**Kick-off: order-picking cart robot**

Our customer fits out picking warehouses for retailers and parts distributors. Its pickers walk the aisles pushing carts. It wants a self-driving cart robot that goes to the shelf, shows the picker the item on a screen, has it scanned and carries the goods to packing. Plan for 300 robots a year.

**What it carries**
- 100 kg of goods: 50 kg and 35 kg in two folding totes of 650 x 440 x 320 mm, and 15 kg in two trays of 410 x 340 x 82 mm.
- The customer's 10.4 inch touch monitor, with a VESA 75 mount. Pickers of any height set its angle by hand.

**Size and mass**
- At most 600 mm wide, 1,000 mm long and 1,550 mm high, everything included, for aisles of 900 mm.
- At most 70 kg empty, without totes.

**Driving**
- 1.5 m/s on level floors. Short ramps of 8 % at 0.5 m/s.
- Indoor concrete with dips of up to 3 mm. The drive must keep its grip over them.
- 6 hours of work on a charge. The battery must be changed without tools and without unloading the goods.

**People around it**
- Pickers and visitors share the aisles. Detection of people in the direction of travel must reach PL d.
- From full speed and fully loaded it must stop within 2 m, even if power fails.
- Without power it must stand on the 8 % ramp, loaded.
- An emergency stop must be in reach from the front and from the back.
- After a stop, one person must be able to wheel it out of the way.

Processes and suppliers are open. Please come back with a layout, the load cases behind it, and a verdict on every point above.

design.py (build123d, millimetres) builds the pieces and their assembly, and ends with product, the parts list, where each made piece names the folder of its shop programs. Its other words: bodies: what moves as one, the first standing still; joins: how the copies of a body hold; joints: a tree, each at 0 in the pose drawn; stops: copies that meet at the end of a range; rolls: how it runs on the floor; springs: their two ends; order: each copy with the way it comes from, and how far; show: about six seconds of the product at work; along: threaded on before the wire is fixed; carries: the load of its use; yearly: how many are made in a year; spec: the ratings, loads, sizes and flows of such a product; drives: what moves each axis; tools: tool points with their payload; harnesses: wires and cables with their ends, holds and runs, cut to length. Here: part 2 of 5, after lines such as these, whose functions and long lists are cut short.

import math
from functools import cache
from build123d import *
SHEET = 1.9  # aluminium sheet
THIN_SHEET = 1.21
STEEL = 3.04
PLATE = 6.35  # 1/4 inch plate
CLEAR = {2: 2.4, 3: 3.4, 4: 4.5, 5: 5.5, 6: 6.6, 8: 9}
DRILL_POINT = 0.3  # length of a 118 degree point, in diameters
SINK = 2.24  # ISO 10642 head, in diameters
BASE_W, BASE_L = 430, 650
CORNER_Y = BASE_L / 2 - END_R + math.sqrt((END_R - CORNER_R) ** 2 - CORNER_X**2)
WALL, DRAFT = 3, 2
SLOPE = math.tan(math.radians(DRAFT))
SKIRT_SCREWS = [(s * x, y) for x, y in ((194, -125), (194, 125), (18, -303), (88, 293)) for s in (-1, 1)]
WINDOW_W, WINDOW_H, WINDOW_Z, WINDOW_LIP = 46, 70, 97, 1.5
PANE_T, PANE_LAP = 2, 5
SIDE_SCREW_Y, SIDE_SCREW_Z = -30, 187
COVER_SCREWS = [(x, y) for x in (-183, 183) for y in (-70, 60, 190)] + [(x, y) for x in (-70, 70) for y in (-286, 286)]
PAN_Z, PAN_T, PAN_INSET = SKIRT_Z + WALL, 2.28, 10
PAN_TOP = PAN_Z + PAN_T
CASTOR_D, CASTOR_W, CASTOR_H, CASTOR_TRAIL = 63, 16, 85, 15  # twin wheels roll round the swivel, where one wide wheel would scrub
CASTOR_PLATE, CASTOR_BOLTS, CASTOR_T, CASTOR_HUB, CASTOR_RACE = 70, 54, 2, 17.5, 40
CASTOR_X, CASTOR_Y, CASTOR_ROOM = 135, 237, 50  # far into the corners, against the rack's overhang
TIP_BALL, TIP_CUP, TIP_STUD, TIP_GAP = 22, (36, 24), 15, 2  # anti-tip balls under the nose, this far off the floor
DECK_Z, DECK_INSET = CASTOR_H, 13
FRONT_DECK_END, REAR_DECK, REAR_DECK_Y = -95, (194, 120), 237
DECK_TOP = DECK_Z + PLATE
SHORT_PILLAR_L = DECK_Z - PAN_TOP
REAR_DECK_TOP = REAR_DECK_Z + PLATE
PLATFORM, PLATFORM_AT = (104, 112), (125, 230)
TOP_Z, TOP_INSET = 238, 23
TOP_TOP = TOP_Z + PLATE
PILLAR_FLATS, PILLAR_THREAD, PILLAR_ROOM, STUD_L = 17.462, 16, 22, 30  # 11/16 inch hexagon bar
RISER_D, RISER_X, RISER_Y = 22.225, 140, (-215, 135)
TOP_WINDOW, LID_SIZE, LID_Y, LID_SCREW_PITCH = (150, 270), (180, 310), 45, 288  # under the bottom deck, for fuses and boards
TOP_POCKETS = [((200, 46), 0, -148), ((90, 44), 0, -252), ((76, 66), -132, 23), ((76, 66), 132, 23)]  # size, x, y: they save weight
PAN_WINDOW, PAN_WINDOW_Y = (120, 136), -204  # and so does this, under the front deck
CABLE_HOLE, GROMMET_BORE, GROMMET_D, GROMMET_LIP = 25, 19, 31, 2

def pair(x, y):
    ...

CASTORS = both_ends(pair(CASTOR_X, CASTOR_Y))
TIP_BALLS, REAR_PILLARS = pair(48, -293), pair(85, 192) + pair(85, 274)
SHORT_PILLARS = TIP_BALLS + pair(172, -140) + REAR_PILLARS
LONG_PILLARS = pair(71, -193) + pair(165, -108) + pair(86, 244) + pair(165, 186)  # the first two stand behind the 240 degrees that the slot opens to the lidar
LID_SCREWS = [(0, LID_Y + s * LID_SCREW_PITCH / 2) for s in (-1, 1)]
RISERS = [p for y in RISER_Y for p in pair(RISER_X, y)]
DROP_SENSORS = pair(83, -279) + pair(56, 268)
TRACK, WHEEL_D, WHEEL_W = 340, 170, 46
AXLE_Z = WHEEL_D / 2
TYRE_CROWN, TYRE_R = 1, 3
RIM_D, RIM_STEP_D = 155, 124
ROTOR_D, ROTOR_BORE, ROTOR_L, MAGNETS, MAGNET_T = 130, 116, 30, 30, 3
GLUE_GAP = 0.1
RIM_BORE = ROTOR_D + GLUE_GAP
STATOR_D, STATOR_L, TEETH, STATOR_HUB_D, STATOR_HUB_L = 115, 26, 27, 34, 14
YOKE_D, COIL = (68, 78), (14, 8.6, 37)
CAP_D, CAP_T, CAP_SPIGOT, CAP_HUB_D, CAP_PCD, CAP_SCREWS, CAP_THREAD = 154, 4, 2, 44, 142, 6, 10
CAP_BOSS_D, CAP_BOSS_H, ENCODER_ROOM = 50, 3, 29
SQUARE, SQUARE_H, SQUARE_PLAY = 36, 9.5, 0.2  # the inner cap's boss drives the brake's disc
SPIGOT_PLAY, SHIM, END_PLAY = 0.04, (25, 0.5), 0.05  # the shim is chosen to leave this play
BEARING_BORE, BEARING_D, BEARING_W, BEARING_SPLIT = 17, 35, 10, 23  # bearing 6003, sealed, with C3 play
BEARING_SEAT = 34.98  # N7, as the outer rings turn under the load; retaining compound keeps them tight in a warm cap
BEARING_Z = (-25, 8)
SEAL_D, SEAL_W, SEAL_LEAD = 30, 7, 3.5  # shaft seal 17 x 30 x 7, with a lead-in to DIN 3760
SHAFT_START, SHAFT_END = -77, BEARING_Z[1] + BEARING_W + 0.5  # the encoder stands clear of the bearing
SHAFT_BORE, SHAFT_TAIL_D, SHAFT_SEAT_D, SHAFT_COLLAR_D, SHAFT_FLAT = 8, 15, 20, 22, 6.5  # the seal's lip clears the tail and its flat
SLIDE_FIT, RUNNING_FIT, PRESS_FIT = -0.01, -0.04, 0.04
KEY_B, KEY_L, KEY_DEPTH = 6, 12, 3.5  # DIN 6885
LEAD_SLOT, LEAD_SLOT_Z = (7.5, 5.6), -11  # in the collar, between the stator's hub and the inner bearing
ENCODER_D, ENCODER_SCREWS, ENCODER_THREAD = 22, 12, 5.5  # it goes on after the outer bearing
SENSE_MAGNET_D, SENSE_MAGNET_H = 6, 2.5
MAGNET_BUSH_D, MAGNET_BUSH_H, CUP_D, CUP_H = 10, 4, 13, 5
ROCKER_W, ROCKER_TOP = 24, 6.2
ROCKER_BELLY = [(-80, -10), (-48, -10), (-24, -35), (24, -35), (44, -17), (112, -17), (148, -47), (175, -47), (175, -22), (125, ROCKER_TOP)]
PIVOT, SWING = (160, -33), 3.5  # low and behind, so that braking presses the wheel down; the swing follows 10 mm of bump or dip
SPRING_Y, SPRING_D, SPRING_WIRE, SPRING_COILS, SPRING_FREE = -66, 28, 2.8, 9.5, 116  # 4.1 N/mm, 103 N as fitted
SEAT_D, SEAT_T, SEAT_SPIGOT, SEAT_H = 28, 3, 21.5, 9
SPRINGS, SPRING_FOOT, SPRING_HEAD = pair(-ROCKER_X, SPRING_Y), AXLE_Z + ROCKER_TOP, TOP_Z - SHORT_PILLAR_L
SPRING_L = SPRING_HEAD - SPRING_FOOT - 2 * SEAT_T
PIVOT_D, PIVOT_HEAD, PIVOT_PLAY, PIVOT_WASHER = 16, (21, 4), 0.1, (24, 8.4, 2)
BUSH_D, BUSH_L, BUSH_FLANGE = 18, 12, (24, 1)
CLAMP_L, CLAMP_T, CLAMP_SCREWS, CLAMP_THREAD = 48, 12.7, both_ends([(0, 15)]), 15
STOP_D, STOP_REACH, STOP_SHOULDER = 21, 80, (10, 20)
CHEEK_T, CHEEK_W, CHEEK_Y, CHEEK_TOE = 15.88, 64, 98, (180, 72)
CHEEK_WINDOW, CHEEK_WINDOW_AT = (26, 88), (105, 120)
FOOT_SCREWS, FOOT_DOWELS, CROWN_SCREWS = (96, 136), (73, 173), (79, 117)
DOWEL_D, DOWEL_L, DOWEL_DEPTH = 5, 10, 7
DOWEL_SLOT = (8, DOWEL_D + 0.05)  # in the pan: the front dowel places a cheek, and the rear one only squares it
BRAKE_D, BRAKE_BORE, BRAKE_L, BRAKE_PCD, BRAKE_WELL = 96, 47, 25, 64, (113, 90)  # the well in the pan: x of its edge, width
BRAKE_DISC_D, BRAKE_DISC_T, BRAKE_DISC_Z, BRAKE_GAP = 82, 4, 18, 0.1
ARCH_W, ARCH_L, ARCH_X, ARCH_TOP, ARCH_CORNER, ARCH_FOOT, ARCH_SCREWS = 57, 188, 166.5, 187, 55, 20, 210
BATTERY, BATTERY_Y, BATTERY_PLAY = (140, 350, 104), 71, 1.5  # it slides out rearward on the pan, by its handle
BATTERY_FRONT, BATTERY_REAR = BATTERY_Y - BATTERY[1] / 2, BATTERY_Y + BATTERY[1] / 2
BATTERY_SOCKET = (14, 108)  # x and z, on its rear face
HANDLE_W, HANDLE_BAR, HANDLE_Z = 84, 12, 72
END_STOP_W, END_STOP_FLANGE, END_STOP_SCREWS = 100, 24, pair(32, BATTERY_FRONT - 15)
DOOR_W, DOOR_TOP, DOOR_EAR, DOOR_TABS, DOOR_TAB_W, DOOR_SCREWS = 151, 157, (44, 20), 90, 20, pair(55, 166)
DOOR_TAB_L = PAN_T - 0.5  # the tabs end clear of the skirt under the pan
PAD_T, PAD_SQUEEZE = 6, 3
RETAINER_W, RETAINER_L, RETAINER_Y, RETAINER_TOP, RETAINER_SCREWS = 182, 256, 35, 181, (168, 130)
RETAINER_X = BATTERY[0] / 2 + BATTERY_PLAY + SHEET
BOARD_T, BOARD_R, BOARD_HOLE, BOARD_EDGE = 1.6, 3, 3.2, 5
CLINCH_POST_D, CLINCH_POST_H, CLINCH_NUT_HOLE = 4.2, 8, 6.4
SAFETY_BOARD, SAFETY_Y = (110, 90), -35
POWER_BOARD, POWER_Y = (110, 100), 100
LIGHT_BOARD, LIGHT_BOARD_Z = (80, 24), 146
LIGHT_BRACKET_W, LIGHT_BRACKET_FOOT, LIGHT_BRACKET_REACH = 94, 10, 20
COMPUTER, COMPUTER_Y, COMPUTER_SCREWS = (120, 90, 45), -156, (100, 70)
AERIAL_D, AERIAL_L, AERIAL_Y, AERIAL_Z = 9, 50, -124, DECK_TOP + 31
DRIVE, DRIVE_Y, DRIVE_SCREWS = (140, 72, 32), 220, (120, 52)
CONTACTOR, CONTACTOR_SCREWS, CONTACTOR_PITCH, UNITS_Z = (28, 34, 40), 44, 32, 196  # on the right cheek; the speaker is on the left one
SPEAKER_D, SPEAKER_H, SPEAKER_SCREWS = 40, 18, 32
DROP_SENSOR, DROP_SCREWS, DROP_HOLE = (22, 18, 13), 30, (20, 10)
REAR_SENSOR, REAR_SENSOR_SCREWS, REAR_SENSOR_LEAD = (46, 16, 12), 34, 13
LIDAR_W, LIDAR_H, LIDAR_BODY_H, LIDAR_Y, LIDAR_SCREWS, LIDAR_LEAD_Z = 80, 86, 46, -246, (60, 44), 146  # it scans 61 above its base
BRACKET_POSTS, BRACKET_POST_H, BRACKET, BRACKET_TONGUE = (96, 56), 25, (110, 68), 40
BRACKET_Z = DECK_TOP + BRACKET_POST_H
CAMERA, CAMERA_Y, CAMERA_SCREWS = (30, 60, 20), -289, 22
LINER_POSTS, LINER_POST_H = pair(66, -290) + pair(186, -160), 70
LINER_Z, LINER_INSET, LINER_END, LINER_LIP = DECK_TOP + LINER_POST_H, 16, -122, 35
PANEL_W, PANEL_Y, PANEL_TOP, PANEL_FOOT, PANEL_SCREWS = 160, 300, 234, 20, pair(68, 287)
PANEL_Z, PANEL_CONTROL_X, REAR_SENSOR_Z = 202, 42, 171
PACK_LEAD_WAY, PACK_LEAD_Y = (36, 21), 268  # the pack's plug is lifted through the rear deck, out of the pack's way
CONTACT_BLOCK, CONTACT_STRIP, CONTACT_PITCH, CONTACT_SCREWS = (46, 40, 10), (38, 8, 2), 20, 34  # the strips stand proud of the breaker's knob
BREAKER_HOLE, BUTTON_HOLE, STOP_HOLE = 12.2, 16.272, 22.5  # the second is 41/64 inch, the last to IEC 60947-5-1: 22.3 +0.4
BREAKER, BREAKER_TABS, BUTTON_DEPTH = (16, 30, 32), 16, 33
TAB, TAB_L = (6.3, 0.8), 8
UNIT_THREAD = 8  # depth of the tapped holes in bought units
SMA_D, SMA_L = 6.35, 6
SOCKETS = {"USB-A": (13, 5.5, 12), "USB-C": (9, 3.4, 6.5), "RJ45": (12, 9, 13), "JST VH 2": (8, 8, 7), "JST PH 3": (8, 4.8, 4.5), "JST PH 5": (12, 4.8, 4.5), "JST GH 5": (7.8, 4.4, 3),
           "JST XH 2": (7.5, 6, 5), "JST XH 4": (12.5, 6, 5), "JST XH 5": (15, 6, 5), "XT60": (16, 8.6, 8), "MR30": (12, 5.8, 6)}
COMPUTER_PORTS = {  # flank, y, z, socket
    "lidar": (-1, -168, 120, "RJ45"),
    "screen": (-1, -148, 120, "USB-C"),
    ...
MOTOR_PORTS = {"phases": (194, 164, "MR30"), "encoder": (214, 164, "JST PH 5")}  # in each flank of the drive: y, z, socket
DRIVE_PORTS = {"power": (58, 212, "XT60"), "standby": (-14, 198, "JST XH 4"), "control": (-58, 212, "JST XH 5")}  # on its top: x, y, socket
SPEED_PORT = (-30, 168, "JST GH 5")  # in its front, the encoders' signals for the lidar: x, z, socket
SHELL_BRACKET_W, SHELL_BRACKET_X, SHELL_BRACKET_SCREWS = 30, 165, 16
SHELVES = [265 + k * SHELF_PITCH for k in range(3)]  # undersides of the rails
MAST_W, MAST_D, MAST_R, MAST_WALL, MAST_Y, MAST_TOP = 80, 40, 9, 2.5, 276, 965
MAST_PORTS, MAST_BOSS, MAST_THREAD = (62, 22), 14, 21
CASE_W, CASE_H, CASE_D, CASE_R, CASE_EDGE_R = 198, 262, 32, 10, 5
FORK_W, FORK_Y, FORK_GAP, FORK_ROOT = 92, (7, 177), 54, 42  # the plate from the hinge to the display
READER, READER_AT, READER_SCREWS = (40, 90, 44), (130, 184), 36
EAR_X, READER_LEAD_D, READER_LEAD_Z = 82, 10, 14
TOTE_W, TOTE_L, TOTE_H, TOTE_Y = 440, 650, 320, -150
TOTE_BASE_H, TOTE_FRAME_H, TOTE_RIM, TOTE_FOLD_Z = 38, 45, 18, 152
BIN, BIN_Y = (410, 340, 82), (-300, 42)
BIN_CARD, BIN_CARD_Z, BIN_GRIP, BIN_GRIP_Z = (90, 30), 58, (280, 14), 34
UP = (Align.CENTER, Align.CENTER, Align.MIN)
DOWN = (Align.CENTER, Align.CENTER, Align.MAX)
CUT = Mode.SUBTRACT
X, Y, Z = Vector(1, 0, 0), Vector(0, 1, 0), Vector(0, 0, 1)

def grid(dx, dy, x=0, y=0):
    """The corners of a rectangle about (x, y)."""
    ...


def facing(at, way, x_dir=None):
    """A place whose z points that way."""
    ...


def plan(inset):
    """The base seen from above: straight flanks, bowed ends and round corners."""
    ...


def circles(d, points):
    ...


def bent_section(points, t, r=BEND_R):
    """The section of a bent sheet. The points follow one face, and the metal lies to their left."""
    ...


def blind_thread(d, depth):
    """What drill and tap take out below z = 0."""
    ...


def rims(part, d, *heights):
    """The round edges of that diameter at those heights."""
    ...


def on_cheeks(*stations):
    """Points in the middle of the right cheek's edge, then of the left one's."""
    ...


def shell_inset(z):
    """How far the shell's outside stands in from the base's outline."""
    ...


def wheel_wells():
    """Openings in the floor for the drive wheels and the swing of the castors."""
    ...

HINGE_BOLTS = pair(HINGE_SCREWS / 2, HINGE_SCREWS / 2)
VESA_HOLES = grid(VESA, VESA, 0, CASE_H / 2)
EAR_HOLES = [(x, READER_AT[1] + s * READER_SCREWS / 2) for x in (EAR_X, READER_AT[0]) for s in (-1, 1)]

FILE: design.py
def make_display_plate():
    """A fork on the case's floor, round the cable's duct. It carries a push on the display to the hinge's bolts."""
    with BuildPart() as plate:
        with BuildSketch() as fork:
            with Locations((0, sum(FORK_Y) / 2)):
                Rectangle(FORK_W, FORK_Y[1] - FORK_Y[0])
            with Locations((0, FORK_ROOT)):
                Rectangle(FORK_GAP, CASE_H, align=(Align.CENTER, Align.MIN), mode=CUT)
            fillet(fork.vertices(), 6)
            add(circles(CLEAR[6], HINGE_BOLTS), mode=CUT)
            add(circles(CLEAR[4], VESA_HOLES), mode=CUT)
        extrude(amount=PLATE)
    return plate.part


def make_reader_plate():
    with BuildPart() as plate:
        with BuildSketch():
            with Locations(((EAR_X + READER_AT[0]) / 2, READER_AT[1])):
                RectangleRounded(READER_AT[0] - EAR_X + 18, READER_SCREWS + 18, 6)
            add(circles(CLEAR[4], EAR_HOLES), mode=CUT)
        extrude(amount=STEEL)
    return plate.part


def make_barcode_reader():
    with BuildPart() as reader:
        Box(*READER, align=UP)
        fillet(reader.edges().filter_by(Axis.Z), 12)
        fillet(reader.edges().group_by(Axis.Z)[0] + reader.edges().group_by(Axis.Z)[-1], 4)
        with BuildSketch(Plane.XY.offset(READER[2])):  # scan window
            RectangleRounded(READER[0] - 14, READER[1] / 2, 4)
        extrude(amount=-2, mode=CUT)
        with GridLocations(0, READER_SCREWS, 1, 2):
            Cylinder(4 / 2, 8, align=UP, mode=CUT)
    return reader.part


# ================================================================ totes and trays
def make_tote_base():
    with BuildPart() as base:
        with BuildSketch():
            RectangleRounded(TOTE_W - 24, TOTE_L - 24, 10)
        extrude(amount=6)
        with BuildSketch(Plane.XY.offset(6)):
            RectangleRounded(TOTE_W, TOTE_L, 12)
        extrude(amount=TOTE_BASE_H - 6)
        with Locations((0, 0, 9)):
            Box(TOTE_W - 2 * TOTE_RIM, TOTE_L - 2 * TOTE_RIM, TOTE_BASE_H, align=UP, mode=CUT)
        with Locations((0, 0, TOTE_BASE_H / 2)):  # pockets between the ribs
            with GridLocations(TOTE_W, TOTE_L / 4.4, 2, 4):
                Box(8, TOTE_L / 5, 14, mode=CUT)
    return base.part


def make_tote_frame():
    with BuildPart() as frame:
        with BuildSketch():
            RectangleRounded(TOTE_W, TOTE_L, 12)
            Rectangle(TOTE_W - 2 * TOTE_RIM, TOTE_L - 2 * TOTE_RIM, mode=CUT)
        extrude(amount=TOTE_FRAME_H)
        chamfer(frame.faces().sort_by(Axis.Z)[0].outer_wire().edges(), 2)
        fillet(frame.faces().sort_by(Axis.Z)[-1].outer_wire().edges(), 2)
        with BuildSketch(Plane.XY.offset(TOTE_FRAME_H)):  # the next tote's foot stacks here
            RectangleRounded(TOTE_W - 22, TOTE_L - 22, 10)
        extrude(amount=-6, mode=CUT)
        with Locations((0, 0, TOTE_FRAME_H / 2 - 4)):  # grips
            with GridLocations(0, TOTE_L, 1, 2):
                Box(120, 24, 22, mode=CUT)
        with Locations(*[facing((x, y, TOTE_FRAME_H / 2), X) for x, y in grid(TOTE_W, TOTE_L - 60)]):  # sockets of the end walls' pivots
            Cylinder(8, 12, mode=CUT)
    return frame.part


def make_tote_walls():
    """The four milky walls, standing: the long ones fold along their middle."""
    height, w, l = TOTE_H - TOTE_BASE_H - TOTE_FRAME_H, TOTE_W - 16, TOTE_L - 16
    with BuildPart() as walls:
        Box(w, l, height, align=UP)
        with Locations((0, 0, TOTE_FOLD_Z - TOTE_BASE_H)):
            with Locations((0, 0, -9), (0, 0, 9)):
                Box(w + 12, l, 4)
            with GridLocations(0, 50, 1, 11):  # hinge knuckles
                Box(w + 12, 26, 18)
        with Locations(*[(0, s * (l / 2 - y), 0) for s in (-1, 1) for y in (2, 40, 78)]):
            Box(w + 12, 4, height, align=UP)
        with Locations(*[(0, s * (l / 2 - 37), k * height / 6) for s in (-1, 1) for k in (1, 2, 4, 5)]):
            Box(w + 12, 86, 3)
        with GridLocations(w / 5, 0, 5, 1):
            Box(4, l + 12, height, align=UP)
        Box(w - 5, l - 5, height, align=UP, mode=CUT)
    return walls.part


def make_folded_walls():
    """The same walls lying flat inside base and frame."""
    height = TOTE_BASE_H + TOTE_FRAME_H - 19
    with BuildPart() as walls:
        Box(TOTE_W - 2 * TOTE_RIM - 1, TOTE_L - 2 * TOTE_RIM - 1, height, align=UP)
        Box(TOTE_W - 3 * TOTE_RIM, TOTE_L - 3 * TOTE_RIM, height - 6, align=UP, mode=CUT)
        with Locations((0, 0, height)):
            with GridLocations(0, TOTE_L / 2 - TOTE_RIM - 6, 1, 2):
                Box(TOTE_W - 5 * TOTE_RIM, TOTE_L / 2 - 2 * TOTE_RIM, 6, mode=CUT)
    return walls.part


def make_picking_tray():
    w, l, h = BIN
    with BuildPart() as tray:
        with BuildSketch():
            RectangleRounded(w - 12, l - 12, 12)
        extrude(amount=h)
        with BuildSketch(Plane.XY.offset(h)):
            RectangleRounded(w, l, 16)
        extrude(amount=-8)
        with GridLocations(w - 60, 0, 2, 1):  # corner ribs
            Box(4, l, h, align=UP)
        with GridLocations(0, l - 60, 1, 2):
            Box(w, 4, h, align=UP)
        with BuildSketch(Plane.XZ):  # card holder and grip, framed by ribs
            for (width, height), z in ((BIN_CARD, BIN_CARD_Z), (BIN_GRIP, BIN_GRIP_Z)):
                with Locations((0, z)):
                    RectangleRounded(width, height, 4)
                    RectangleRounded(width - 4, height - 4, 2, mode=CUT)
        extrude(amount=l / 2 - 2, both=True)
        with BuildSketch(Plane.YZ):  # card holders on the sides
            with Locations((0, BIN_CARD_Z)):
                RectangleRounded(*BIN_CARD, 4)
                RectangleRounded(BIN_CARD[0] - 4, BIN_CARD[1] - 4, 2, mode=CUT)
        extrude(amount=w / 2 - 2, both=True)
        with BuildSketch(Plane.XY.offset(3)):
            RectangleRounded(w - 17, l - 17, 10)
        extrude(amount=h, mode=CUT)
    return tray.part


# ================================================================ chassis
RETAINER_HOLES, ARCH_HOLES = grid(*RETAINER_SCREWS, 0, RETAINER_Y) + END_STOP_SCREWS, grid(2 * ARCH_X, ARCH_SCREWS)
PAN_NUT_HOLES = RETAINER_HOLES + ARCH_HOLES + SKIRT_SCREWS


def make_pan():
    with BuildPart() as pan:
        with BuildSketch():
            add(plan(PAN_INSET))
            add(wheel_wells(), mode=CUT)
            for x, y in CASTORS:  # the wells open to the corners
                SlotCenterPoint((x + math.copysign(CASTOR_ROOM, x), y + math.copysign(CASTOR_ROOM, y)), (x, y), 2 * CASTOR_ROOM, mode=CUT)
            with Locations(*pair(BASE_W / 2, 0)):
                Rectangle(BASE_W - TRACK, WHEEL_D - 10, mode=CUT)
                RectangleRounded(BASE_W - 2 * BRAKE_WELL[0], BRAKE_WELL[1], 6, mode=CUT)
            with Locations(*DROP_SENSORS):
                SlotOverall(*DROP_HOLE, mode=CUT)
            with Locations((0, PAN_WINDOW_Y)):
                RectangleRounded(*PAN_WINDOW, 12, mode=CUT)
            with Locations(*pair(DOOR_TABS / 2, PANEL_Y + SHEET / 2)):
                Rectangle(DOOR_TAB_W + 1, SHEET + 0.7, mode=CUT)
            add(circles(CLEAR[8], SHORT_PILLARS + on_cheeks(*FOOT_SCREWS)), mode=CUT)
            add(circles(DOWEL_D, on_cheeks(FOOT_DOWELS[0])), mode=CUT)
            with Locations(*on_cheeks(FOOT_DOWELS[1])):
                SlotOverall(*DOWEL_SLOT, rotation=90, mode=CUT)
            add(circles(CLINCH_NUT_HOLE, PAN_NUT_HOLES), mode=CUT)
        extrude(amount=PAN_T)
    return pan.part


def drop_sensor_holes():
    with BuildSketch() as holes:
        with Locations(*DROP_SENSORS):
            SlotOverall(*DROP_HOLE)
            with GridLocations(DROP_SCREWS, 0, 2, 1):
                Circle(3 / 2)
    return holes.sketch


CASTOR_HOLES = [p for c in CASTORS for p in grid(CASTOR_BOLTS, CASTOR_BOLTS, *c)]
DRIVE_HOLES = grid(*DRIVE_SCREWS, 0, DRIVE_Y)


def make_front_deck():
    with BuildPart() as deck:
        with BuildSketch() as blank:
            add(plan(DECK_INSET))
            with Locations((0, FRONT_DECK_END)):
                Rectangle(BASE_W, BASE_L, align=(Align.CENTER, Align.MIN), mode=CUT)
            with Locations((0, BATTERY_FRONT - SHEET - 1)):  # it backs the battery's stop
                RectangleRounded(RETAINER_W + 6, RETAINER_L, 4, align=(Align.CENTER, Align.MIN), mode=CUT)
            fillet(blank.vertices().group_by(Axis.Y)[-1], 4)
            with Locations((0, CAMERA_Y + 7)):
                RectangleRounded(WINDOW_W + 3 * PANE_LAP, 4 * CAMERA[2], 3, align=(Align.CENTER, Align.MAX), mode=CUT)
            add(drop_sensor_holes(), mode=CUT)
            add(circles(CLEAR[8], SHORT_PILLARS + LONG_PILLARS), mode=CUT)
            add(circles(CLEAR[6], CASTOR_HOLES), mode=CUT)
            add(circles(CLEAR[4], grid(*COMPUTER_SCREWS, 0, COMPUTER_Y)), mode=CUT)
            add(circles(4, grid(*BRACKET_POSTS, 0, LIDAR_Y) + LINER_POSTS), mode=CUT)
        extrude(amount=PLATE)
    return deck.part


def make_rear_deck():
    """A bridge over the battery, for the drive and the service panel."""
    with BuildPart() as deck:
        with BuildSketch():
            with Locations((0, REAR_DECK_Y)):
                RectangleRounded(*REAR_DECK, 6)
            with Locations(*[(x + math.copysign(PILLAR_ROOM / 2, x), y) for x, y in LONG_PILLARS[4:6]]):
                RectangleRounded(2 * PILLAR_ROOM, PILLAR_ROOM + 2, 5, mode=CUT)
            with Locations((BATTERY_SOCKET[0], PACK_LEAD_Y)):
                RectangleRounded(*PACK_LEAD_WAY, 5, mode=CUT)
            add(drop_sensor_holes(), mode=CUT)
            add(circles(CLEAR[8], REAR_PILLARS), mode=CUT)
            add(circles(5, PANEL_SCREWS), mode=CUT)
        extrude(amount=PLATE)
        with Locations(*[facing((x, y, 0), -Z) for x, y in DRIVE_HOLES]):
            CounterSinkHole(CLEAR[4] / 2, SINK * 4 / 2, counter_sink_angle=90)
    return deck.part


def make_castor_platform():
    """As it lies over the right rear castor; it is turned over for the left one."""
    with BuildPart() as platform:
        with BuildSketch():
            with Locations(PLATFORM_AT):
                RectangleRounded(*PLATFORM, 8)
            add(plan(DECK_INSET), mode=Mode.INTERSECT)
            add(circles(CLEAR[8], REAR_PILLARS + LONG_PILLARS), mode=CUT)
            add(circles(CLEAR[6], CASTOR_HOLES), mode=CUT)
        extrude(amount=PLATE)
    return platform.part


def make_top_plate():
    with BuildPart() as plate:
        with BuildSketch():
            add(plan(TOP_INSET))
            for size, x, y in [(TOP_WINDOW, 0, LID_Y), *TOP_POCKETS]:
                with Locations((x, y)):
                    RectangleRounded(*size, 12, mode=CUT)
            add(circles(CLEAR[8], LONG_PILLARS + SPRINGS + on_cheeks(*CROWN_SCREWS) + RISERS + grid(*MAST_PORTS, 0, MAST_Y)), mode=CUT)
            add(circles(CABLE_HOLE, [(0, MAST_Y)]), mode=CUT)
            add(circles(DOWEL_D, on_cheeks(CHEEK_Y)), mode=CUT)
            add(circles(5, LID_SCREWS), mode=CUT)
            add(circles(4, COVER_SCREWS + grid(2 * SHELL_BRACKET_X, SHELL_BRACKET_SCREWS, 0, SIDE_SCREW_Y)), mode=CUT)
        extrude(amount=PLATE)
    return plate.part


def pillar(length):
    """A spanner holds its flats while the screws are tightened."""
    with BuildPart() as bar:
        Cylinder(PILLAR_ROOM / 2, length, align=UP)
        chamfer(bar.edges().filter_by(GeomType.CIRCLE), 2.5)
        with BuildSketch():
            RegularPolygon(PILLAR_FLATS / 2, 6, major_radius=False)
        extrude(amount=length, mode=Mode.INTERSECT)
        with Locations(facing((0, 0, 0), (0, 0, -1)), (0, 0, length)):
            add(blind_thread(8, PILLAR_THREAD), mode=CUT)
    return bar.part


def make_short_pillar():
    return pillar(SHORT_PILLAR_L)


def make_long_pillar():
    return pillar(TOP_Z - DECK_TOP)


def make_pillar_stud():
    with BuildPart() as stud:
        Cylinder(8 / 2, STUD_L, align=DOWN)
        chamfer(stud.edges().sort_by(Axis.Z)[0], 0.6)
    return stud.part


def make_riser():
    with BuildPart() as riser:
        Cylinder(RISER_D / 2, SHELVES[0] - TOP_TOP, align=UP)
        chamfer(riser.edges().filter_by(GeomType.CIRCLE), 0.8)
        Hole(8 / 2)
    return riser.part


def make_shell_bracket():
    """Hangs under the top plate, which is z = 0, and leans with the shell's wall."""
    wall = lambda z: (BASE_W / 2 - shell_inset(z) - WALL - SHELL_BRACKET_X, z - TOP_Z)
    with BuildPart() as bracket:
        with BuildSketch(Plane.XZ):
            add(bent_section([wall(SIDE_SCREW_Z - 9), wall(TOP_Z), (-9, 0)], SHEET))
        extrude(amount=SHELL_BRACKET_W / 2, both=True)
        with GridLocations(0, SHELL_BRACKET_SCREWS, 1, 2):
            Hole(CLEAR[4] / 2)
        x, z = wall(SIDE_SCREW_Z)
        with Locations(facing((x, 0, z), (1, 0, SLOPE))):
            Hole(CLINCH_NUT_HOLE / 2)
    return bracket.part


def make_castor_plate():
    with BuildPart() as plate:
        with BuildSketch():
            RectangleRounded(CASTOR_PLATE, CASTOR_PLATE, 5)
            add(circles(CLEAR[6], grid(CASTOR_BOLTS, CASTOR_BOLTS)), mode=CUT)
        extrude(amount=-CASTOR_T)
        with Locations((0, 0, -CASTOR_T)):
            Cone(0.46 * CASTOR_RACE, 0.36 * CASTOR_RACE, 3.9, align=DOWN)  # upper ball race
            Cylinder(4, 10.2, align=DOWN)  # king pin
        with Locations((0, 0, -CASTOR_T - 10.2)):
            Cone(3.6, 5.8, 1.8, align=DOWN)
    return plate.part


CASTOR_AXLE = (0, CASTOR_TRAIL, CASTOR_D / 2 - CASTOR_H)


def make_castor_fork():
    crown = -CASTOR_T - 8
    with BuildPart() as fork:
        with BuildSketch(Plane.XZ):
            leg = CASTOR_HUB + CASTOR_T
            add(bent_section([(leg, -CASTOR_H), (leg, crown), (-leg, crown), (-leg, -CASTOR_H)], CASTOR_T))
        extrude(amount=CASTOR_D, both=True)
        with BuildSketch(Plane.YZ) as side:
            y, z = CASTOR_AXLE[1:]
            Polygon((-CASTOR_RACE / 2, 0), (-CASTOR_RACE / 2, crown - 8), (y - 6, z - 9), (y + 11, z - 9), (CASTOR_RACE / 2, crown - 8), (CASTOR_RACE / 2, 0), align=None)
            fillet(side.vertices().group_by(Axis.Y)[0], 8)
        extrude(amount=CASTOR_D, both=True, mode=Mode.INTERSECT)
        with Locations((0, 0, crown)):
            Cone(CASTOR_RACE / 2, 0.46 * CASTOR_RACE, 4, align=UP)  # lower ball race
            Cylinder(4.1, 12, mode=CUT)
        with Locations(facing(CASTOR_AXLE, (1, 0, 0))):
            Cylinder(4, 2 * leg)
            with Locations((0, 0, -leg - 1), (0, 0, leg + 1)):  # the axle's rivet heads
                Cylinder(6, 2)
    return fork.part


def make_castor_wheel():
    with BuildPart() as wheel:
        Cylinder(CASTOR_D / 2, CASTOR_W)
        fillet(wheel.edges().filter_by(GeomType.CIRCLE), 5)
        with Locations((0, 0, -CASTOR_W / 2), (0, 0, CASTOR_W / 2)):
            Cylinder(CASTOR_D / 3, CASTOR_W / 2, mode=CUT)
        Cylinder(11, CASTOR_HUB - 0.4)  # hub with its ball bearing
        Hole(4.1)
    return wheel.part


def make_ball_cup():
    """Its shoulder bears on the pan's underside at z = 0, and its stud screws into a pillar."""
    d, height = TIP_CUP
    with BuildPart() as cup:
        Cylinder(d / 2, height, align=DOWN)
        chamfer(cup.edges().sort_by(Axis.Z)[0], 5)
        with GridLocations(d, 0, 2, 1):  # spanner flats
            Box(4, d, height / 2, align=DOWN, mode=CUT)
        Cylinder(8 / 2, TIP_STUD, align=UP)
        chamfer(cup.edges().sort_by(Axis.Z)[-1], 0.6)
        with Locations((0, 0, TIP_GAP + TIP_BALL / 2 - PAN_Z)):
            Sphere(TIP_BALL / 2 + 0.1, mode=CUT)
    return cup.part


def make_tip_ball():
    with BuildPart() as ball:
        Sphere(TIP_BALL / 2)
    return ball.part


def make_wheel_arch():
    """It keeps what the tyre throws off the electrics. Its feet stand on z = 0."""
    end, top = ARCH_L / 2, ARCH_TOP - PAN_TOP
    half = [(end + ARCH_FOOT, THIN_SHEET), (end, THIN_SHEET), (end, top - ARCH_CORNER), (end - ARCH_CORNER, top)]
    with BuildPart() as arch:
        with BuildSketch(Plane.YZ):
            add(bent_section(half + [(-y, z) for y, z in half[::-1]], THIN_SHEET))
        extrude(amount=ARCH_W / 2, both=True)
        corners = arch.edges().filter_by(Axis.Z).group_by(Axis.Y)
        fillet(corners[0] + corners[-1], 4)
        with GridLocations(0, ARCH_SCREWS, 1, 2):
            Hole(CLEAR[5] / 2)
    return arch.part


# ================================================================ hub motor
SHAFT_STEPS = [  # diameter, from z, to z: clamped tail, journal of seal and inner bearing, collar, stator's seat, outer journal
    (SHAFT_TAIL_D + SLIDE_FIT, SHAFT_START, SHAFT_START + ROCKER_W),
    (BEARING_BORE + SLIDE_FIT, SHAFT_START + ROCKER_W + SEAL_LEAD, BEARING_Z[0] + BEARING_W),
    (SHAFT_COLLAR_D, BEARING_Z[0] + BEARING_W, -STATOR_HUB_L / 2),
    (SHAFT_SEAT_D + PRESS_FIT, -STATOR_HUB_L / 2, BEARING_Z[1]),
    (BEARING_BORE + SLIDE_FIT, BEARING_Z[1], SHAFT_END),
]


def make_motor_shaft():
    """Hollow for the leads. The flat and the keyway lie toward +y, the slot for the phase leads opposite."""
    with BuildPart() as shaft:
        with BuildSketch(Plane.XZ):
            Polygon((SHAFT_BORE / 2, SHAFT_START), *[(d / 2, z) for d, *ends in SHAFT_STEPS for z in ends], (SHAFT_BORE / 2, SHAFT_END), align=None)
        revolve(axis=Axis.Z)
        chamfer(rims(shaft, *SHAFT_STEPS[0][:2]) + [edge for d, _, z in SHAFT_STEPS[3:] for edge in rims(shaft, d, z)], 0.3)
        with Locations((0, SHAFT_FLAT, SHAFT_START)):
            Box(BEARING_BORE, BEARING_BORE, ROCKER_W, align=(Align.CENTER, Align.MIN, Align.MIN), mode=CUT)
        with BuildSketch(Plane.XZ.offset(KEY_DEPTH - SHAFT_SEAT_D / 2)):
            SlotOverall(KEY_L, KEY_B, rotation=90)
        extrude(amount=-KEY_B, mode=CUT)
        with BuildSketch(Plane.XZ):
            with Locations((0, LEAD_SLOT_Z)):
                SlotOverall(*LEAD_SLOT)
        extrude(amount=SHAFT_SEAT_D, mode=CUT)
        with Locations(*[(x, 0, SHAFT_END) for x, _ in pair(ENCODER_SCREWS / 2, 0)]):
            add(blind_thread(2, ENCODER_THREAD), mode=CUT)
    return shaft.part


def make_stator_key():
    with BuildPart() as key:
        with BuildSketch():
            SlotOverall(KEY_L, KEY_B)
        extrude(amount=KEY_B)
        chamfer(key.edges().group_by(Axis.Z)[0] + key.edges().group_by(Axis.Z)[-1], 0.3)
    return key.part


def make_stator():
    """A toothed lamination stack on a spider, with a coil on each tooth. The leads leave the coil at -y."""
    with BuildPart() as stator:
        with BuildSketch():
            Circle(STATOR_D / 2)
            Circle(STATOR_D / 2 - 2, mode=CUT)
            with PolarLocations(STATOR_D / 2, TEETH, 90):
                Rectangle(8, 2.5, mode=CUT)
            with PolarLocations((STATOR_D + YOKE_D[1]) / 4 - 1, TEETH, -90):
                Rectangle((STATOR_D - YOKE_D[1]) / 2, 5)
            Circle(YOKE_D[1] / 2)
            Circle(YOKE_D[0] / 2, mode=CUT)
        extrude(amount=STATOR_L / 2, both=True)
        with PolarLocations((YOKE_D[1] + COIL[0]) / 2 + 1, TEETH, -90):
            Box(*COIL)
        Cylinder(YOKE_D[0] / 2, 4)
        with PolarLocations((YOKE_D[0] + STATOR_HUB_D) / 4, 6):
            Hole(5)
        Cylinder(STATOR_HUB_D / 2, STATOR_HUB_L)
        Hole(SHAFT_SEAT_D / 2)
        Box(KEY_B, SHAFT_SEAT_D / 2 + 2.8, STATOR_HUB_L, align=(Align.CENTER, Align.MIN, Align.CENTER), mode=CUT)
    return stator.part


def make_magnet_ring():
    with BuildPart() as ring:
        with BuildSketch():
            Circle(ROTOR_D / 2)
            Circle(ROTOR_BORE / 2, mode=CUT)
            with PolarLocations(ROTOR_BORE / 2, MAGNETS):
                Rectangle(2 * MAGNET_T, 1.5, mode=CUT)
        extrude(amount=ROTOR_L / 2, both=True)
    return ring.part


def make_rim():
    """The magnet ring is bonded against the step in its bore."""
    with BuildPart() as rim:
        Cylinder(RIM_D / 2, WHEEL_W)
        Hole(RIM_STEP_D / 2)
        with Locations((0, 0, -ROTOR_L / 2)):
            Cylinder(RIM_BORE / 2, WHEEL_W, align=UP, mode=CUT)
        chamfer(rims(rim, RIM_BORE, WHEEL_W / 2) + rims(rim, RIM_STEP_D, -WHEEL_W / 2), 0.5)
        with Locations(*[facing((0, 0, s * WHEEL_W / 2), (0, 0, s), (1, 0, 0)) for s in (-1, 1)]):
            with PolarLocations(CAP_PCD / 2, CAP_SCREWS):
                add(blind_thread(4, CAP_THREAD), mode=CUT)
    return rim.part


def make_tyre():
    edge = WHEEL_D / 2 - TYRE_CROWN
    with BuildPart() as tyre:
        with BuildSketch(Plane.XZ) as section:
            with BuildLine():
                Polyline((edge, WHEEL_W / 2), (RIM_D / 2, WHEEL_W / 2), (RIM_D / 2, -WHEEL_W / 2), (edge, -WHEEL_W / 2))
                ThreePointArc((edge, -WHEEL_W / 2), (WHEEL_D / 2, 0), (edge, WHEEL_W / 2))
            make_face()
            fillet(section.vertices().group_by(Axis.X)[-1], TYRE_R)
        revolve(axis=Axis.Z)
    return tyre.part


def motor_cap(bore, hub, seat_depth):
    """z = 0 bears on the rim's face. The spigot centres in that bore, and the bearing's hub ends at z = hub."""
    spigot = bore - SPIGOT_PLAY
    with BuildPart() as cap:
        Cylinder(CAP_D / 2, CAP_T, align=UP)
        Cylinder(spigot / 2, CAP_SPIGOT, align=DOWN)
        Cylinder(CAP_HUB_D / 2, -hub, align=DOWN)
        with Locations((0, 0, hub)):
            Cylinder(BEARING_SEAT / 2, seat_depth, align=UP, mode=CUT)
        chamfer(rims(cap, CAP_D, CAP_T) + rims(cap, spigot, -CAP_SPIGOT) + rims(cap, CAP_HUB_D, hub) + rims(cap, BEARING_SEAT, hub), 0.5)
        with Locations((0, 0, CAP_T)):
            with PolarLocations(CAP_PCD / 2, CAP_SCREWS):
                CounterSinkHole(CLEAR[4] / 2, SINK * 4 / 2, counter_sink_angle=90)
    return cap.part


def make_inner_cap():
    """Its square boss holds the seal."""
    with BuildPart() as boss:
        with Locations((0, 0, CAP_T)):
            Cylinder(CAP_HUB_D / 2, SQUARE_H, align=UP)
            chamfer(boss.edges().sort_by(Axis.Z)[-1], 1)
            Box(SQUARE, SQUARE, SQUARE_H, align=UP, mode=Mode.INTERSECT)
    with BuildPart() as cap:
        add(motor_cap(RIM_STEP_D, -BEARING_Z[0] - BEARING_W - WHEEL_W / 2, BEARING_W))
        add(boss.part)
        Hole(SEAL_D / 2)
        chamfer(rims(cap, SEAL_D, CAP_T + SQUARE_H), 0.5)
    return cap.part


def make_outer_cap():
    with BuildPart() as cap:
        add(motor_cap(RIM_BORE, BEARING_Z[1] - WHEEL_W / 2 + END_PLAY, BEARING_W + SHIM[1]))
        with Locations((0, 0, CAP_T)):
            Cone(CAP_BOSS_D / 2, CAP_BOSS_D / 2 - CAP_BOSS_H, CAP_BOSS_H, align=UP)
        Cylinder(ENCODER_ROOM / 2, WHEEL_W, align=DOWN, mode=CUT)
        Cylinder(CUP_D / 2, CUP_H, align=UP, mode=CUT)
        chamfer(rims(cap, CUP_D, 0), 0.3)
    return cap.part


def pressed_cup(d, height, bore, depth):
    """Open at z = 0, with the lead-in at its closed end."""
    with BuildPart() as cup:
        Cylinder((d + PRESS_FIT) / 2, height, align=UP)
        chamfer(cup.edges().sort_by(Axis.Z)[-1], 0.4)
        Cylinder(bore / 2, depth, align=UP, mode=CUT)
        chamfer(rims(cup, bore, 0), 0.3)
    return cup.part


def make_shield_cup():
    return pressed_cup(CUP_D, CUP_H, MAGNET_BUSH_D, MAGNET_BUSH_H)


def make_magnet_bush():
    return pressed_cup(MAGNET_BUSH_D, MAGNET_BUSH_H, SENSE_MAGNET_D + GLUE_GAP, SENSE_MAGNET_H)


def make_encoder_magnet():
    with BuildPart() as magnet:
        Cylinder(SENSE_MAGNET_D / 2, SENSE_MAGNET_H, align=UP)
        chamfer(magnet.edges().filter_by(GeomType.CIRCLE), 0.2)
    return magnet.part


def make_encoder():
    with BuildPart() as encoder:
        Cylinder(ENCODER_D / 2, BOARD_T, align=UP)
        Box(5, 6, 2 * BOARD_T, align=UP)  # sensor chip
        with GridLocations(ENCODER_SCREWS, 0, 2, 1):
            Hole(CLEAR[2] / 2)
    return encoder.part


def ring(d, bore, height, edge=0):
    with BuildPart() as part:
        Cylinder(d / 2, height, align=UP)
        Hole(bore / 2)
        if edge:
            chamfer(part.edges().filter_by(GeomType.CIRCLE), edge)
    return part.part

def make_bearing_inner_ring():
    return ring(BEARING_SPLIT - 0.2, BEARING_BORE, BEARING_W, 0.3)


def make_bearing_outer_ring():
    return ring(BEARING_D, BEARING_SPLIT, BEARING_W, 0.3)


def make_bearing_shim():
    return ring(BEARING_D - 0.1, *SHIM)


def make_shaft_seal():
    r, h = BEARING_BORE / 2, (SEAL_D - BEARING_BORE) / 2
    case = [(0.93, 0), (1, 0.1), (1, 0.9), (0.93, 1), (0.76, 1), (0.72, 0.95), (0.72, 0.28)]
    lip = [(0.3, 0.28), (0.25, 0.42), (0.3, 0.56), (0.3, 0.76), (0.36, 0.8), (0.36, 0.88), (0.3, 0.95), (0.23, 0.95), (0, 0.72), (0.2, 0.28), (0.22, 0)]
    with BuildPart() as seal:
        with BuildSketch(Plane.XZ):
            Polygon(*[(r + a * h, b * SEAL_W) for a, b in case], *[(r + a * SEAL_W, b * SEAL_W) for a, b in lip], align=None)
        revolve(axis=Axis.Z)
    return seal.part


# ================================================================ rockers and brakes
BRAKE_HOLES = [tuple(p.position)[:2] for p in PolarLocations(BRAKE_PCD / 2, 4, 180, 240)]  # four of the brake's six
PIVOT_AT = Vector(PIVOT) + (0, AXLE_Z)
STOP_POINTS = [PIVOT_AT + Vector(-STOP_REACH, face + s * STOP_D / 2 - PIVOT[1]).rotate(Axis.Z, -s * SWING) for s, face in ((1, ROCKER_TOP), (-1, ROCKER_BELLY[4][1]))]
CONTACTOR_HOLES = grid(CONTACTOR_SCREWS, CONTACTOR_PITCH, CHEEK_Y, UNITS_Z)
SPEAKER_HOLES = [Vector(p).rotate(Axis.Z, 45) + (CHEEK_Y, UNITS_Z) for p in grid(SPEAKER_SCREWS, SPEAKER_SCREWS)]


def rocker_outline():
    with BuildSketch() as outline:
        Polygon((ROCKER_BELLY[0][0], ROCKER_TOP), *ROCKER_BELLY, (ROCKER_BELLY[-1][0], ROCKER_TOP), align=None)
        fillet([outline.vertices().sort_by_distance(corner)[0] for corner in ROCKER_BELLY[1:]], 12)
        fillet(outline.vertices().sort_by_distance(ROCKER_BELLY[0])[0], 5)
    return outline.sketch


def make_rocker():
    """The axle runs along x through the origin. The shaft's flat stands proud of the top, so the cap squeezes it."""
    with BuildPart() as rocker:
        with BuildSketch(Plane.YZ):
            add(rocker_outline())
            Circle(SHAFT_TAIL_D / 2, mode=CUT)
            add(circles(BUSH_D, [PIVOT]), mode=CUT)
            add(circles(CLEAR[4], BRAKE_HOLES), mode=CUT)
        extrude(amount=ROCKER_W / 2, both=True)
        chamfer(rims(rocker, BUSH_D, PIVOT[1]), 0.5)
        with Locations(*[(x, y, ROCKER_TOP) for x, y in CLAMP_SCREWS]):
            add(blind_thread(6, CLAMP_THREAD), mode=CUT)
        with Locations((0, SPRING_Y)):
            Hole(8 / 2)
    return rocker.part


def make_clamp_cap():
    with BuildPart() as cap:
        with BuildSketch():
            RectangleRounded(ROCKER_W - 1, CLAMP_L, 3)
            add(circles(CLEAR[6], CLAMP_SCREWS), mode=CUT)
        extrude(amount=CLAMP_T)
    return cap.part


def make_spring_seat():
    with BuildPart() as seat:
        Cylinder(SEAT_D / 2, SEAT_T, align=UP)
        Cylinder(SEAT_SPIGOT / 2, SEAT_H, align=UP)
        chamfer(rims(seat, SEAT_SPIGOT, SEAT_H), 1.5)
        chamfer(rims(seat, SEAT_D, 0), 0.3)
        Hole(CLEAR[8] / 2)
    return seat.part


def make_wheel_spring():
    return ring(SPRING_D, SPRING_D - 2 * SPRING_WIRE, SPRING_L)


def make_cheek():
    """It stands between pan and top plate and carries a rocker's pivot and stops. Its x runs rearward and its y up."""
    front, rear = CHEEK_Y - CHEEK_W / 2, CHEEK_Y + CHEEK_W / 2
    in_edge = lambda stations, z, way: [facing((y, z, CHEEK_T / 2), way) for y in stations]
    with BuildPart() as cheek:
        with BuildSketch() as blank:
            Polygon((front, PAN_TOP), (CHEEK_TOE[0], PAN_TOP), CHEEK_TOE, (rear, sum(CHEEK_TOE) - rear), (rear, TOP_Z), (front, TOP_Z), align=None)
            fillet(blank.vertices(), 3)
            with Locations(CHEEK_WINDOW_AT):
                RectangleRounded(*CHEEK_WINDOW, 10, mode=CUT)
            add(circles(SPEAKER_SCREWS - 2, [(CHEEK_Y, UNITS_Z)]), mode=CUT)
            add(circles(PIVOT_D, [PIVOT_AT]), mode=CUT)
            add(circles(8, STOP_POINTS), mode=CUT)
        extrude(amount=CHEEK_T)
        chamfer(rims(cheek, PIVOT_D, 0, CHEEK_T), 0.5)
        with Locations(*in_edge(FOOT_SCREWS, PAN_TOP, -Y), *in_edge(CROWN_SCREWS, TOP_Z, Y)):
            add(blind_thread(8, PILLAR_THREAD), mode=CUT)
        with Locations(*in_edge(FOOT_DOWELS, PAN_TOP, -Y), *in_edge([CHEEK_Y], TOP_Z, Y)):
            Cylinder(DOWEL_D / 2, DOWEL_DEPTH + 1, align=DOWN, mode=CUT)
            with Locations((0, 0, -DOWEL_DEPTH - 1)):
                Cone(0, DOWEL_D / 2, DRILL_POINT * DOWEL_D, align=DOWN, mode=CUT)
        with Locations(*[(x, y, CHEEK_T) for x, y in CONTACTOR_HOLES]):
            add(blind_thread(4, UNIT_THREAD + 1), mode=CUT)
        with Locations(*[facing(at, -Z) for at in SPEAKER_HOLES]):
            add(blind_thread(3, UNIT_THREAD), mode=CUT)
    return cheek.part


PIVOT_L = CHEEK_T + ROCKER_W + 2 * (BUSH_FLANGE[1] + PIVOT_PLAY)


def make_pivot_pin():
    """Pressed into the cheek up to its head at z = 0. The washer on its end leaves the rocker its play."""
    head, seat, journal = PIVOT_HEAD[0] / 2, (PIVOT_D + PRESS_FIT) / 2, (PIVOT_D + RUNNING_FIT) / 2
    with BuildPart() as pin:
        with BuildSketch(Plane.XZ):
            Polygon((0, -PIVOT_L), (journal, -PIVOT_L), (journal, -CHEEK_T), (seat, 1 - CHEEK_T), (seat, 0), (head, 0), (head, PIVOT_HEAD[1]), (0, PIVOT_HEAD[1]), align=None)
        revolve(axis=Axis.Z)
        chamfer(rims(pin, 2 * journal, -PIVOT_L) + rims(pin, *PIVOT_HEAD), 0.5)
        with Locations(facing((0, 0, -PIVOT_L), -Z)):
            add(blind_thread(8, PILLAR_THREAD), mode=CUT)
    return pin.part


def make_pivot_bush():
    with BuildPart() as bush:
        Cylinder(BUSH_D / 2, BUSH_L - BUSH_FLANGE[1], align=DOWN)
        chamfer(bush.edges().sort_by(Axis.Z)[0], 0.3)
        Cylinder(BUSH_FLANGE[0] / 2, BUSH_FLANGE[1], align=UP)
        Hole(PIVOT_D / 2)
    return bush.part


def make_pivot_washer():
    return ring(*PIVOT_WASHER)


def make_travel_stop():
    return ring(STOP_D, STOP_SHOULDER[0] - 0.2, STOP_SHOULDER[1], 1)


def make_shoulder_screw():
    with BuildPart() as screw:
        with Locations((0, 0, STOP_SHOULDER[1])):
            Cylinder(16 / 2, 7, align=UP)
        Cylinder(STOP_SHOULDER[0] / 2, STOP_SHOULDER[1], align=UP)
        Cylinder(8 / 2, 13, align=DOWN)
        chamfer(screw.edges().group_by(Axis.Z)[0] + screw.edges().group_by(Axis.Z)[-1], 0.6)
        with BuildSketch(screw.faces().sort_by(Axis.Z)[-1]):
            RegularPolygon(5 / 2, 6, major_radius=False)
        extrude(amount=-4.2, mode=CUT)
    return screw.part


def make_dowel():
    with BuildPart() as dowel:
        Cylinder(DOWEL_D / 2, DOWEL_L, align=UP)
        chamfer(dowel.edges().filter_by(GeomType.CIRCLE), 0.5)
    return dowel.part


def make_brake_body():
    """Magnet with its springs, armature and end plate; its back bears on the rocker at z = 0. It is drawn released."""
    with BuildPart() as body:
        add(ring(BRAKE_D, BRAKE_BORE, BRAKE_L, 0.5))
        with BuildSketch(Plane.XY.offset(BRAKE_DISC_Z - BRAKE_GAP)):
            Circle(BRAKE_D)
            with PolarLocations((BRAKE_D + BRAKE_DISC_D) / 4, 3, 90):  # spacers
                Circle(2.5, mode=CUT)
        extrude(amount=BRAKE_DISC_T + 2 * BRAKE_GAP, mode=CUT)
        with Locations(*BRAKE_HOLES):
            Cylinder(4 / 2, UNIT_THREAD, align=UP, mode=CUT)
    return body.part


def make_brake_disc():
    with BuildPart() as disc:
        with BuildSketch():
            Circle(BRAKE_DISC_D / 2)
            RectangleRounded(SQUARE + SQUARE_PLAY, SQUARE + SQUARE_PLAY, 4, mode=CUT)
        extrude(amount=BRAKE_DISC_T)
    return disc.part


# ================================================================ battery, boards and sensors
def board_holes(size, y=0):
    return grid(size[0] - 2 * BOARD_EDGE, size[1] - 2 * BOARD_EDGE, 0, y) + [(0, y)]


BOARD_POSTS = board_holes(SAFETY_BOARD, SAFETY_Y) + board_holes(POWER_BOARD, POWER_Y)
LIGHT_BOARD_HOLES = pair(LIGHT_BOARD[0] / 2 - 2 * BOARD_EDGE, BOARD_EDGE - LIGHT_BOARD[1] / 2)


@cache
def socket_pocket(kind):
    """What a socket takes out below z = 0, wide along x. Its contacts stay standing."""
    w, h, depth = SOCKETS[kind]
    with BuildPart() as pocket:
        Box(w, h, depth, align=DOWN)
        with Locations((0, 0, -0.5)):
            Box(0.7 * w, 0.2 * h, depth, align=DOWN, mode=CUT)
    return pocket.part


def make_battery():
    reach = PANEL_Y - PAD_T - BATTERY_REAR
    with BuildPart() as battery:
        Box(*BATTERY, align=UP)
        fillet(battery.edges(), 5)
        with BuildSketch(Plane((0, BATTERY[1] / 2, HANDLE_Z - PAN_TOP))):
            RectangleRounded(HANDLE_W, 2 * reach, HANDLE_BAR + 4)
            offset(amount=-HANDLE_BAR, mode=CUT)
        extrude(amount=HANDLE_BAR / 2, both=True)
        with Locations((BATTERY_SOCKET[0], BATTERY[1] / 2, BATTERY_SOCKET[1] - PAN_TOP)):
            Box(26, 4, 14)
            with Locations(facing((0, 2, 0), Y, X)):
                add(socket_pocket("XT60"), mode=CUT)
    return battery.part


def make_battery_stop():
    """The pack's nose meets it at y = 0, under a lip that keeps the pack down."""
    lip = BATTERY[2] + BATTERY_PLAY
    with BuildPart() as stop:
        with BuildSketch(Plane.YZ):
            add(bent_section([(-END_STOP_FLANGE, 0), (0, 0), (0, lip), (END_STOP_FLANGE, lip)], SHEET))
        extrude(amount=END_STOP_W / 2, both=True)
        corners = stop.edges().filter_by(Axis.Z).group_by(Axis.Y)
        fillet(corners[0] + corners[-1], 4)
        with Locations(*[(x, y - BATTERY_FRONT) for x, y in END_STOP_SCREWS]):
            Hole(CLEAR[5] / 2)
    return stop.part


def make_battery_door():
    """Its y is the height over the floor. Its tabs drop into the pan, and thumb screws hold its ears to the service panel."""
    with BuildPart() as door:
        with BuildSketch() as blank:
            with Locations((0, PAN_TOP)):
                Rectangle(DOOR_W, DOOR_TOP - PAN_TOP, align=(Align.CENTER, Align.MIN))
            with Locations(*pair((DOOR_W - DOOR_EAR[0]) / 2, DOOR_TOP)):
                Rectangle(*DOOR_EAR, align=(Align.CENTER, Align.MIN))
            fillet(blank.vertices(), 4)
            with Locations(*pair(DOOR_TABS / 2, PAN_TOP)):
                RectangleRounded(DOOR_TAB_W, 2 * DOOR_TAB_L, 1)
            add(circles(CLEAR[5], DOOR_SCREWS), mode=CUT)
        extrude(amount=SHEET)
    return door.part


def make_battery_pad():
    with BuildPart() as pad:
        with BuildSketch():
            RectangleRounded(HANDLE_W, 2 * HANDLE_BAR, 3)
        extrude(amount=PAD_T + PAD_SQUEEZE)
    return pad.part


def make_battery_retainer():
    """A hat whose walls guide the battery; the two boards stand on it, and a cable runs under its roof."""
    height = RETAINER_TOP - PAN_TOP
    half = [(RETAINER_W / 2, SHEET), (RETAINER_X, SHEET), (RETAINER_X, height)]
    with BuildPart() as retainer:
        with BuildSketch(Plane.XZ):
            add(bent_section(half + [(-x, z) for x, z in half[::-1]], SHEET))
        extrude(amount=RETAINER_L / 2, both=True)
        with GridLocations(*RETAINER_SCREWS, 2, 2):
            Hole(CLEAR[5] / 2)
        with Locations(*[(x, y - RETAINER_Y, height) for x, y in BOARD_POSTS]):
            Hole(CLINCH_POST_D / 2)
    return retainer.part


def bare_board(size, holes):
    with BuildPart() as board:
        with BuildSketch():
            RectangleRounded(*size, BOARD_R)
            add(circles(BOARD_HOLE, holes), mode=CUT)
        extrude(amount=BOARD_T)
    return board.part


def make_safety_board():
    return bare_board(SAFETY_BOARD, board_holes(SAFETY_BOARD))


def make_power_board():
    return bare_board(POWER_BOARD, board_holes(POWER_BOARD))


def make_light_board():
    return bare_board(LIGHT_BOARD, LIGHT_BOARD_HOLES)


def make_light_bracket():
    """Its foot shares two opposite bolts of a front castor; the board faces -y."""
    height = LIGHT_BOARD_Z - DECK_TOP
    with BuildPart() as bracket:
        with BuildSketch(Plane.YZ):
            add(bent_section([(-LIGHT_BRACKET_REACH, height), (-LIGHT_BRACKET_REACH, 0), (LIGHT_BRACKET_FOOT, 0)], SHEET))
        extrude(amount=LIGHT_BRACKET_W / 2, both=True)
        fillet(bracket.edges().filter_by(Axis.Y).group_by(Axis.Z)[-1] + bracket.edges().filter_by(Axis.Z).group_by(Axis.Y)[-1], 4)
        with GridLocations(CASTOR_BOLTS * math.sqrt(2), 0, 2, 1):
            Hole(CLEAR[6] / 2)
        with BuildSketch(Plane.XZ):
            add(circles(CLINCH_POST_D, [(x, height + y) for x, y in LIGHT_BOARD_HOLES]))
            with Locations((0, height)):  # way for the plug
                RectangleRounded(36, 44, 6)
        extrude(amount=LIGHT_BRACKET_REACH, mode=CUT)
    return bracket.part


def make_sensor_bracket():
    """The lidar stands on it at the origin, and the depth camera hangs on its tongue."""
    front, foot = CAMERA_Y - LIDAR_Y, WINDOW_Z - CAMERA[1] / 2 - BRACKET_Z
    with BuildPart() as bracket:
        with BuildSketch(Plane.YZ):
            add(bent_section([(0, SHEET), (front, SHEET), (front, foot)], SHEET))
        extrude(amount=BRACKET_TONGUE / 2, both=True)
        with BuildSketch():
            RectangleRounded(*BRACKET, 5)
        extrude(amount=SHEET)
        with GridLocations(*BRACKET_POSTS, 2, 2):
            Hole(CLEAR[4] / 2)
        with GridLocations(*LIDAR_SCREWS, 2, 2):
            Hole(CLEAR[5] / 2)
        with BuildSketch(Plane.XZ):
            add(circles(CLEAR[3], [(0, WINDOW_Z - BRACKET_Z + s * CAMERA_SCREWS / 2) for s in (-1, 1)]))
            with Locations((0, WINDOW_Z - BRACKET_Z)):
                RectangleRounded(20, 11, 3)
        extrude(amount=-front, mode=CUT)
    return bracket.part


def make_slot_liner():
    """The dark floor and back of the lidar's slot."""
    half = BASE_W / 2 - LINER_INSET
    with BuildPart() as liner:
        with BuildSketch():
            add(plan(LINER_INSET))
            with Locations((0, -CORNER_Y)):
                Rectangle(BASE_W, BASE_L, align=(Align.CENTER, Align.MIN), mode=CUT)
        extrude(amount=SHEET)
        with BuildSketch(Plane.YZ):
            add(bent_section([(-CORNER_Y, 0), (LINER_END, 0), (LINER_END, LINER_LIP)], SHEET))
        extrude(amount=half, both=True)
        with BuildSketch():
            add(circles(CLEAR[4], LINER_POSTS))
            add(circles(PILLAR_ROOM, LONG_PILLARS[:2]))
            with Locations((0, LIDAR_Y)):
                RectangleRounded(LIDAR_W + 3, LIDAR_W + 3, 5)
        extrude(amount=SHEET, mode=CUT)
    return liner.part


def make_service_panel():
    """It stands on the rear deck; its face is y = 0."""
    middle, sensor = PANEL_Z - REAR_DECK_TOP, REAR_SENSOR_Z - REAR_DECK_TOP
    with BuildPart() as panel:
        with BuildSketch(Plane.YZ):
            add(bent_section([(-PANEL_FOOT, 0), (0, 0), (0, PANEL_TOP - REAR_DECK_TOP)], SHEET))
        extrude(amount=PANEL_W / 2, both=True)
        fillet(panel.edges().filter_by(Axis.Y).group_by(Axis.Z)[-1] + panel.edges().filter_by(Axis.Z).group_by(Axis.Y)[0], 4)
        with Locations(*[(x, y - PANEL_Y) for x, y in PANEL_SCREWS]):
            Hole(CLEAR[5] / 2)
        with BuildSketch(Plane.XZ):
            add(circles(CLINCH_NUT_HOLE, [(x, z - REAR_DECK_TOP) for x, z in DOOR_SCREWS]))
            add(circles(BREAKER_HOLE, [(PANEL_CONTROL_X, middle)]))
            add(circles(BUTTON_HOLE, [(-PANEL_CONTROL_X, middle)]))
            add(circles(CLEAR[3], pair(CONTACT_SCREWS / 2, middle) + pair(REAR_SENSOR_SCREWS / 2, sensor)))
            add(circles(REAR_SENSOR_LEAD, [(0, sensor)]))
            with Locations((0, middle)):
                SlotCenterToCenter(CONTACT_PITCH, 14, rotation=90)
        extrude(amount=SHEET, mode=CUT)
    return panel.part


def make_contact_block():
    with BuildPart() as block:
        with BuildSketch():
            RectangleRounded(*CONTACT_BLOCK[:2], 5)
        extrude(amount=CONTACT_BLOCK[2])
        with GridLocations(CONTACT_SCREWS, 0, 2, 1):
            Hole(3 / 2)
        with Locations((0, 0, CONTACT_BLOCK[2])):
            with GridLocations(0, CONTACT_PITCH, 1, 2):
                add(make_contact_strip(), mode=CUT)
    return block.part


def make_contact_strip():
    with BuildPart() as strip:
        with BuildSketch():
            SlotOverall(*CONTACT_STRIP[:2])
        extrude(amount=CONTACT_STRIP[2])
        fillet(strip.edges().group_by(Axis.Z)[-1], 1)
        Box(*TAB, CONTACT_BLOCK[2] + TAB_L + SHEET, align=DOWN)
        with Locations((0, 0, -CONTACT_BLOCK[2] / 2)):  # anchor, moulded into the block
            Box(2 * TAB[0], TAB[1], 3)
    return strip.part


def make_breaker():
    """Its shoulder bears on the panel's back at z = 0."""
    with BuildPart() as breaker:
        Box(*BREAKER, align=DOWN)
        Cylinder(12 / 2, 8, align=UP)
        Cylinder(4, 11, align=UP)  # push-pull button
        with Locations((0, 0, -BREAKER[2])):
            with GridLocations(0, BREAKER_TABS, 1, 2):
                Box(*TAB, TAB_L, align=DOWN)
    return breaker.part


def make_push_button():
    with BuildPart() as button:
        Cylinder(9, 2, align=UP)
        chamfer(button.edges().sort_by(Axis.Z)[-1], 0.8)
        Cylinder(6, 2.3, align=UP)
        Cylinder(16 / 2, 15, align=DOWN)
        Cylinder(7, BUTTON_DEPTH - 7, align=DOWN)
        with GridLocations(8, 0, 2, 1):
            Box(0.5, 2.8, BUTTON_DEPTH, align=DOWN)
    return button.part


def make_computer():
    """A fanless case with fins on top and sockets in both flanks."""
    with BuildPart() as computer:
        Box(*COMPUTER, align=UP)
        fillet(computer.edges().filter_by(Axis.X), 4)
        with Locations((0, 0, COMPUTER[2])):
            with GridLocations(0, 6, 1, 13):
                Box(COMPUTER[0], 3.5, 10, mode=CUT)
        with GridLocations(*COMPUTER_SCREWS, 2, 2):
            Cylinder(4 / 2, UNIT_THREAD, align=UP, mode=CUT)
        for side, y, z, kind in COMPUTER_PORTS.values():
            with Locations(facing((side * COMPUTER[0] / 2, y - COMPUTER_Y, z - DECK_TOP), X * side, Y)):
                add(socket_pocket(kind), mode=CUT)
        with Locations(facing((0, AERIAL_Y - COMPUTER_Y, AERIAL_Z - DECK_TOP), (1, 0, 0))):
            Cylinder(SMA_D / 2, COMPUTER[0] + 2 * SMA_L)
    return computer.part


def make_aerial():
    with BuildPart() as aerial:
        Cylinder(AERIAL_D / 2, AERIAL_L, align=UP)
        fillet(aerial.edges().sort_by(Axis.Z)[-1], 3)
        Cylinder(SMA_D / 2, SMA_L + 1, align=UP, mode=CUT)
    return aerial.part


def make_servo_drive():
    with BuildPart() as drive:
        Box(*DRIVE, align=UP)
        fillet(drive.edges().filter_by(Axis.Z), 3)
        with Locations((0, DRIVE[1] / 2, 12)):  # cooling fins
            with GridLocations(7, 0, 15, 1):
                Box(4, 24, DRIVE[2], align=UP, mode=CUT)
        with GridLocations(*DRIVE_SCREWS, 2, 2):
            Cylinder(4 / 2, UNIT_THREAD, align=UP, mode=CUT)
        for x, y, kind in DRIVE_PORTS.values():
            with Locations(facing((x, y - DRIVE_Y, DRIVE[2]), Z, Y)):
                add(socket_pocket(kind), mode=CUT)
        for y, z, kind in MOTOR_PORTS.values():
            with Locations(*[facing((s * DRIVE[0] / 2, y - DRIVE_Y, z - REAR_DECK_TOP), X * s, Y) for s in (-1, 1)]):
                add(socket_pocket(kind), mode=CUT)
        x, z, kind = SPEED_PORT
        with Locations(facing((x, -DRIVE[1] / 2, z - REAR_DECK_TOP), -Y, X)):
            add(socket_pocket(kind), mode=CUT)
    return drive.part
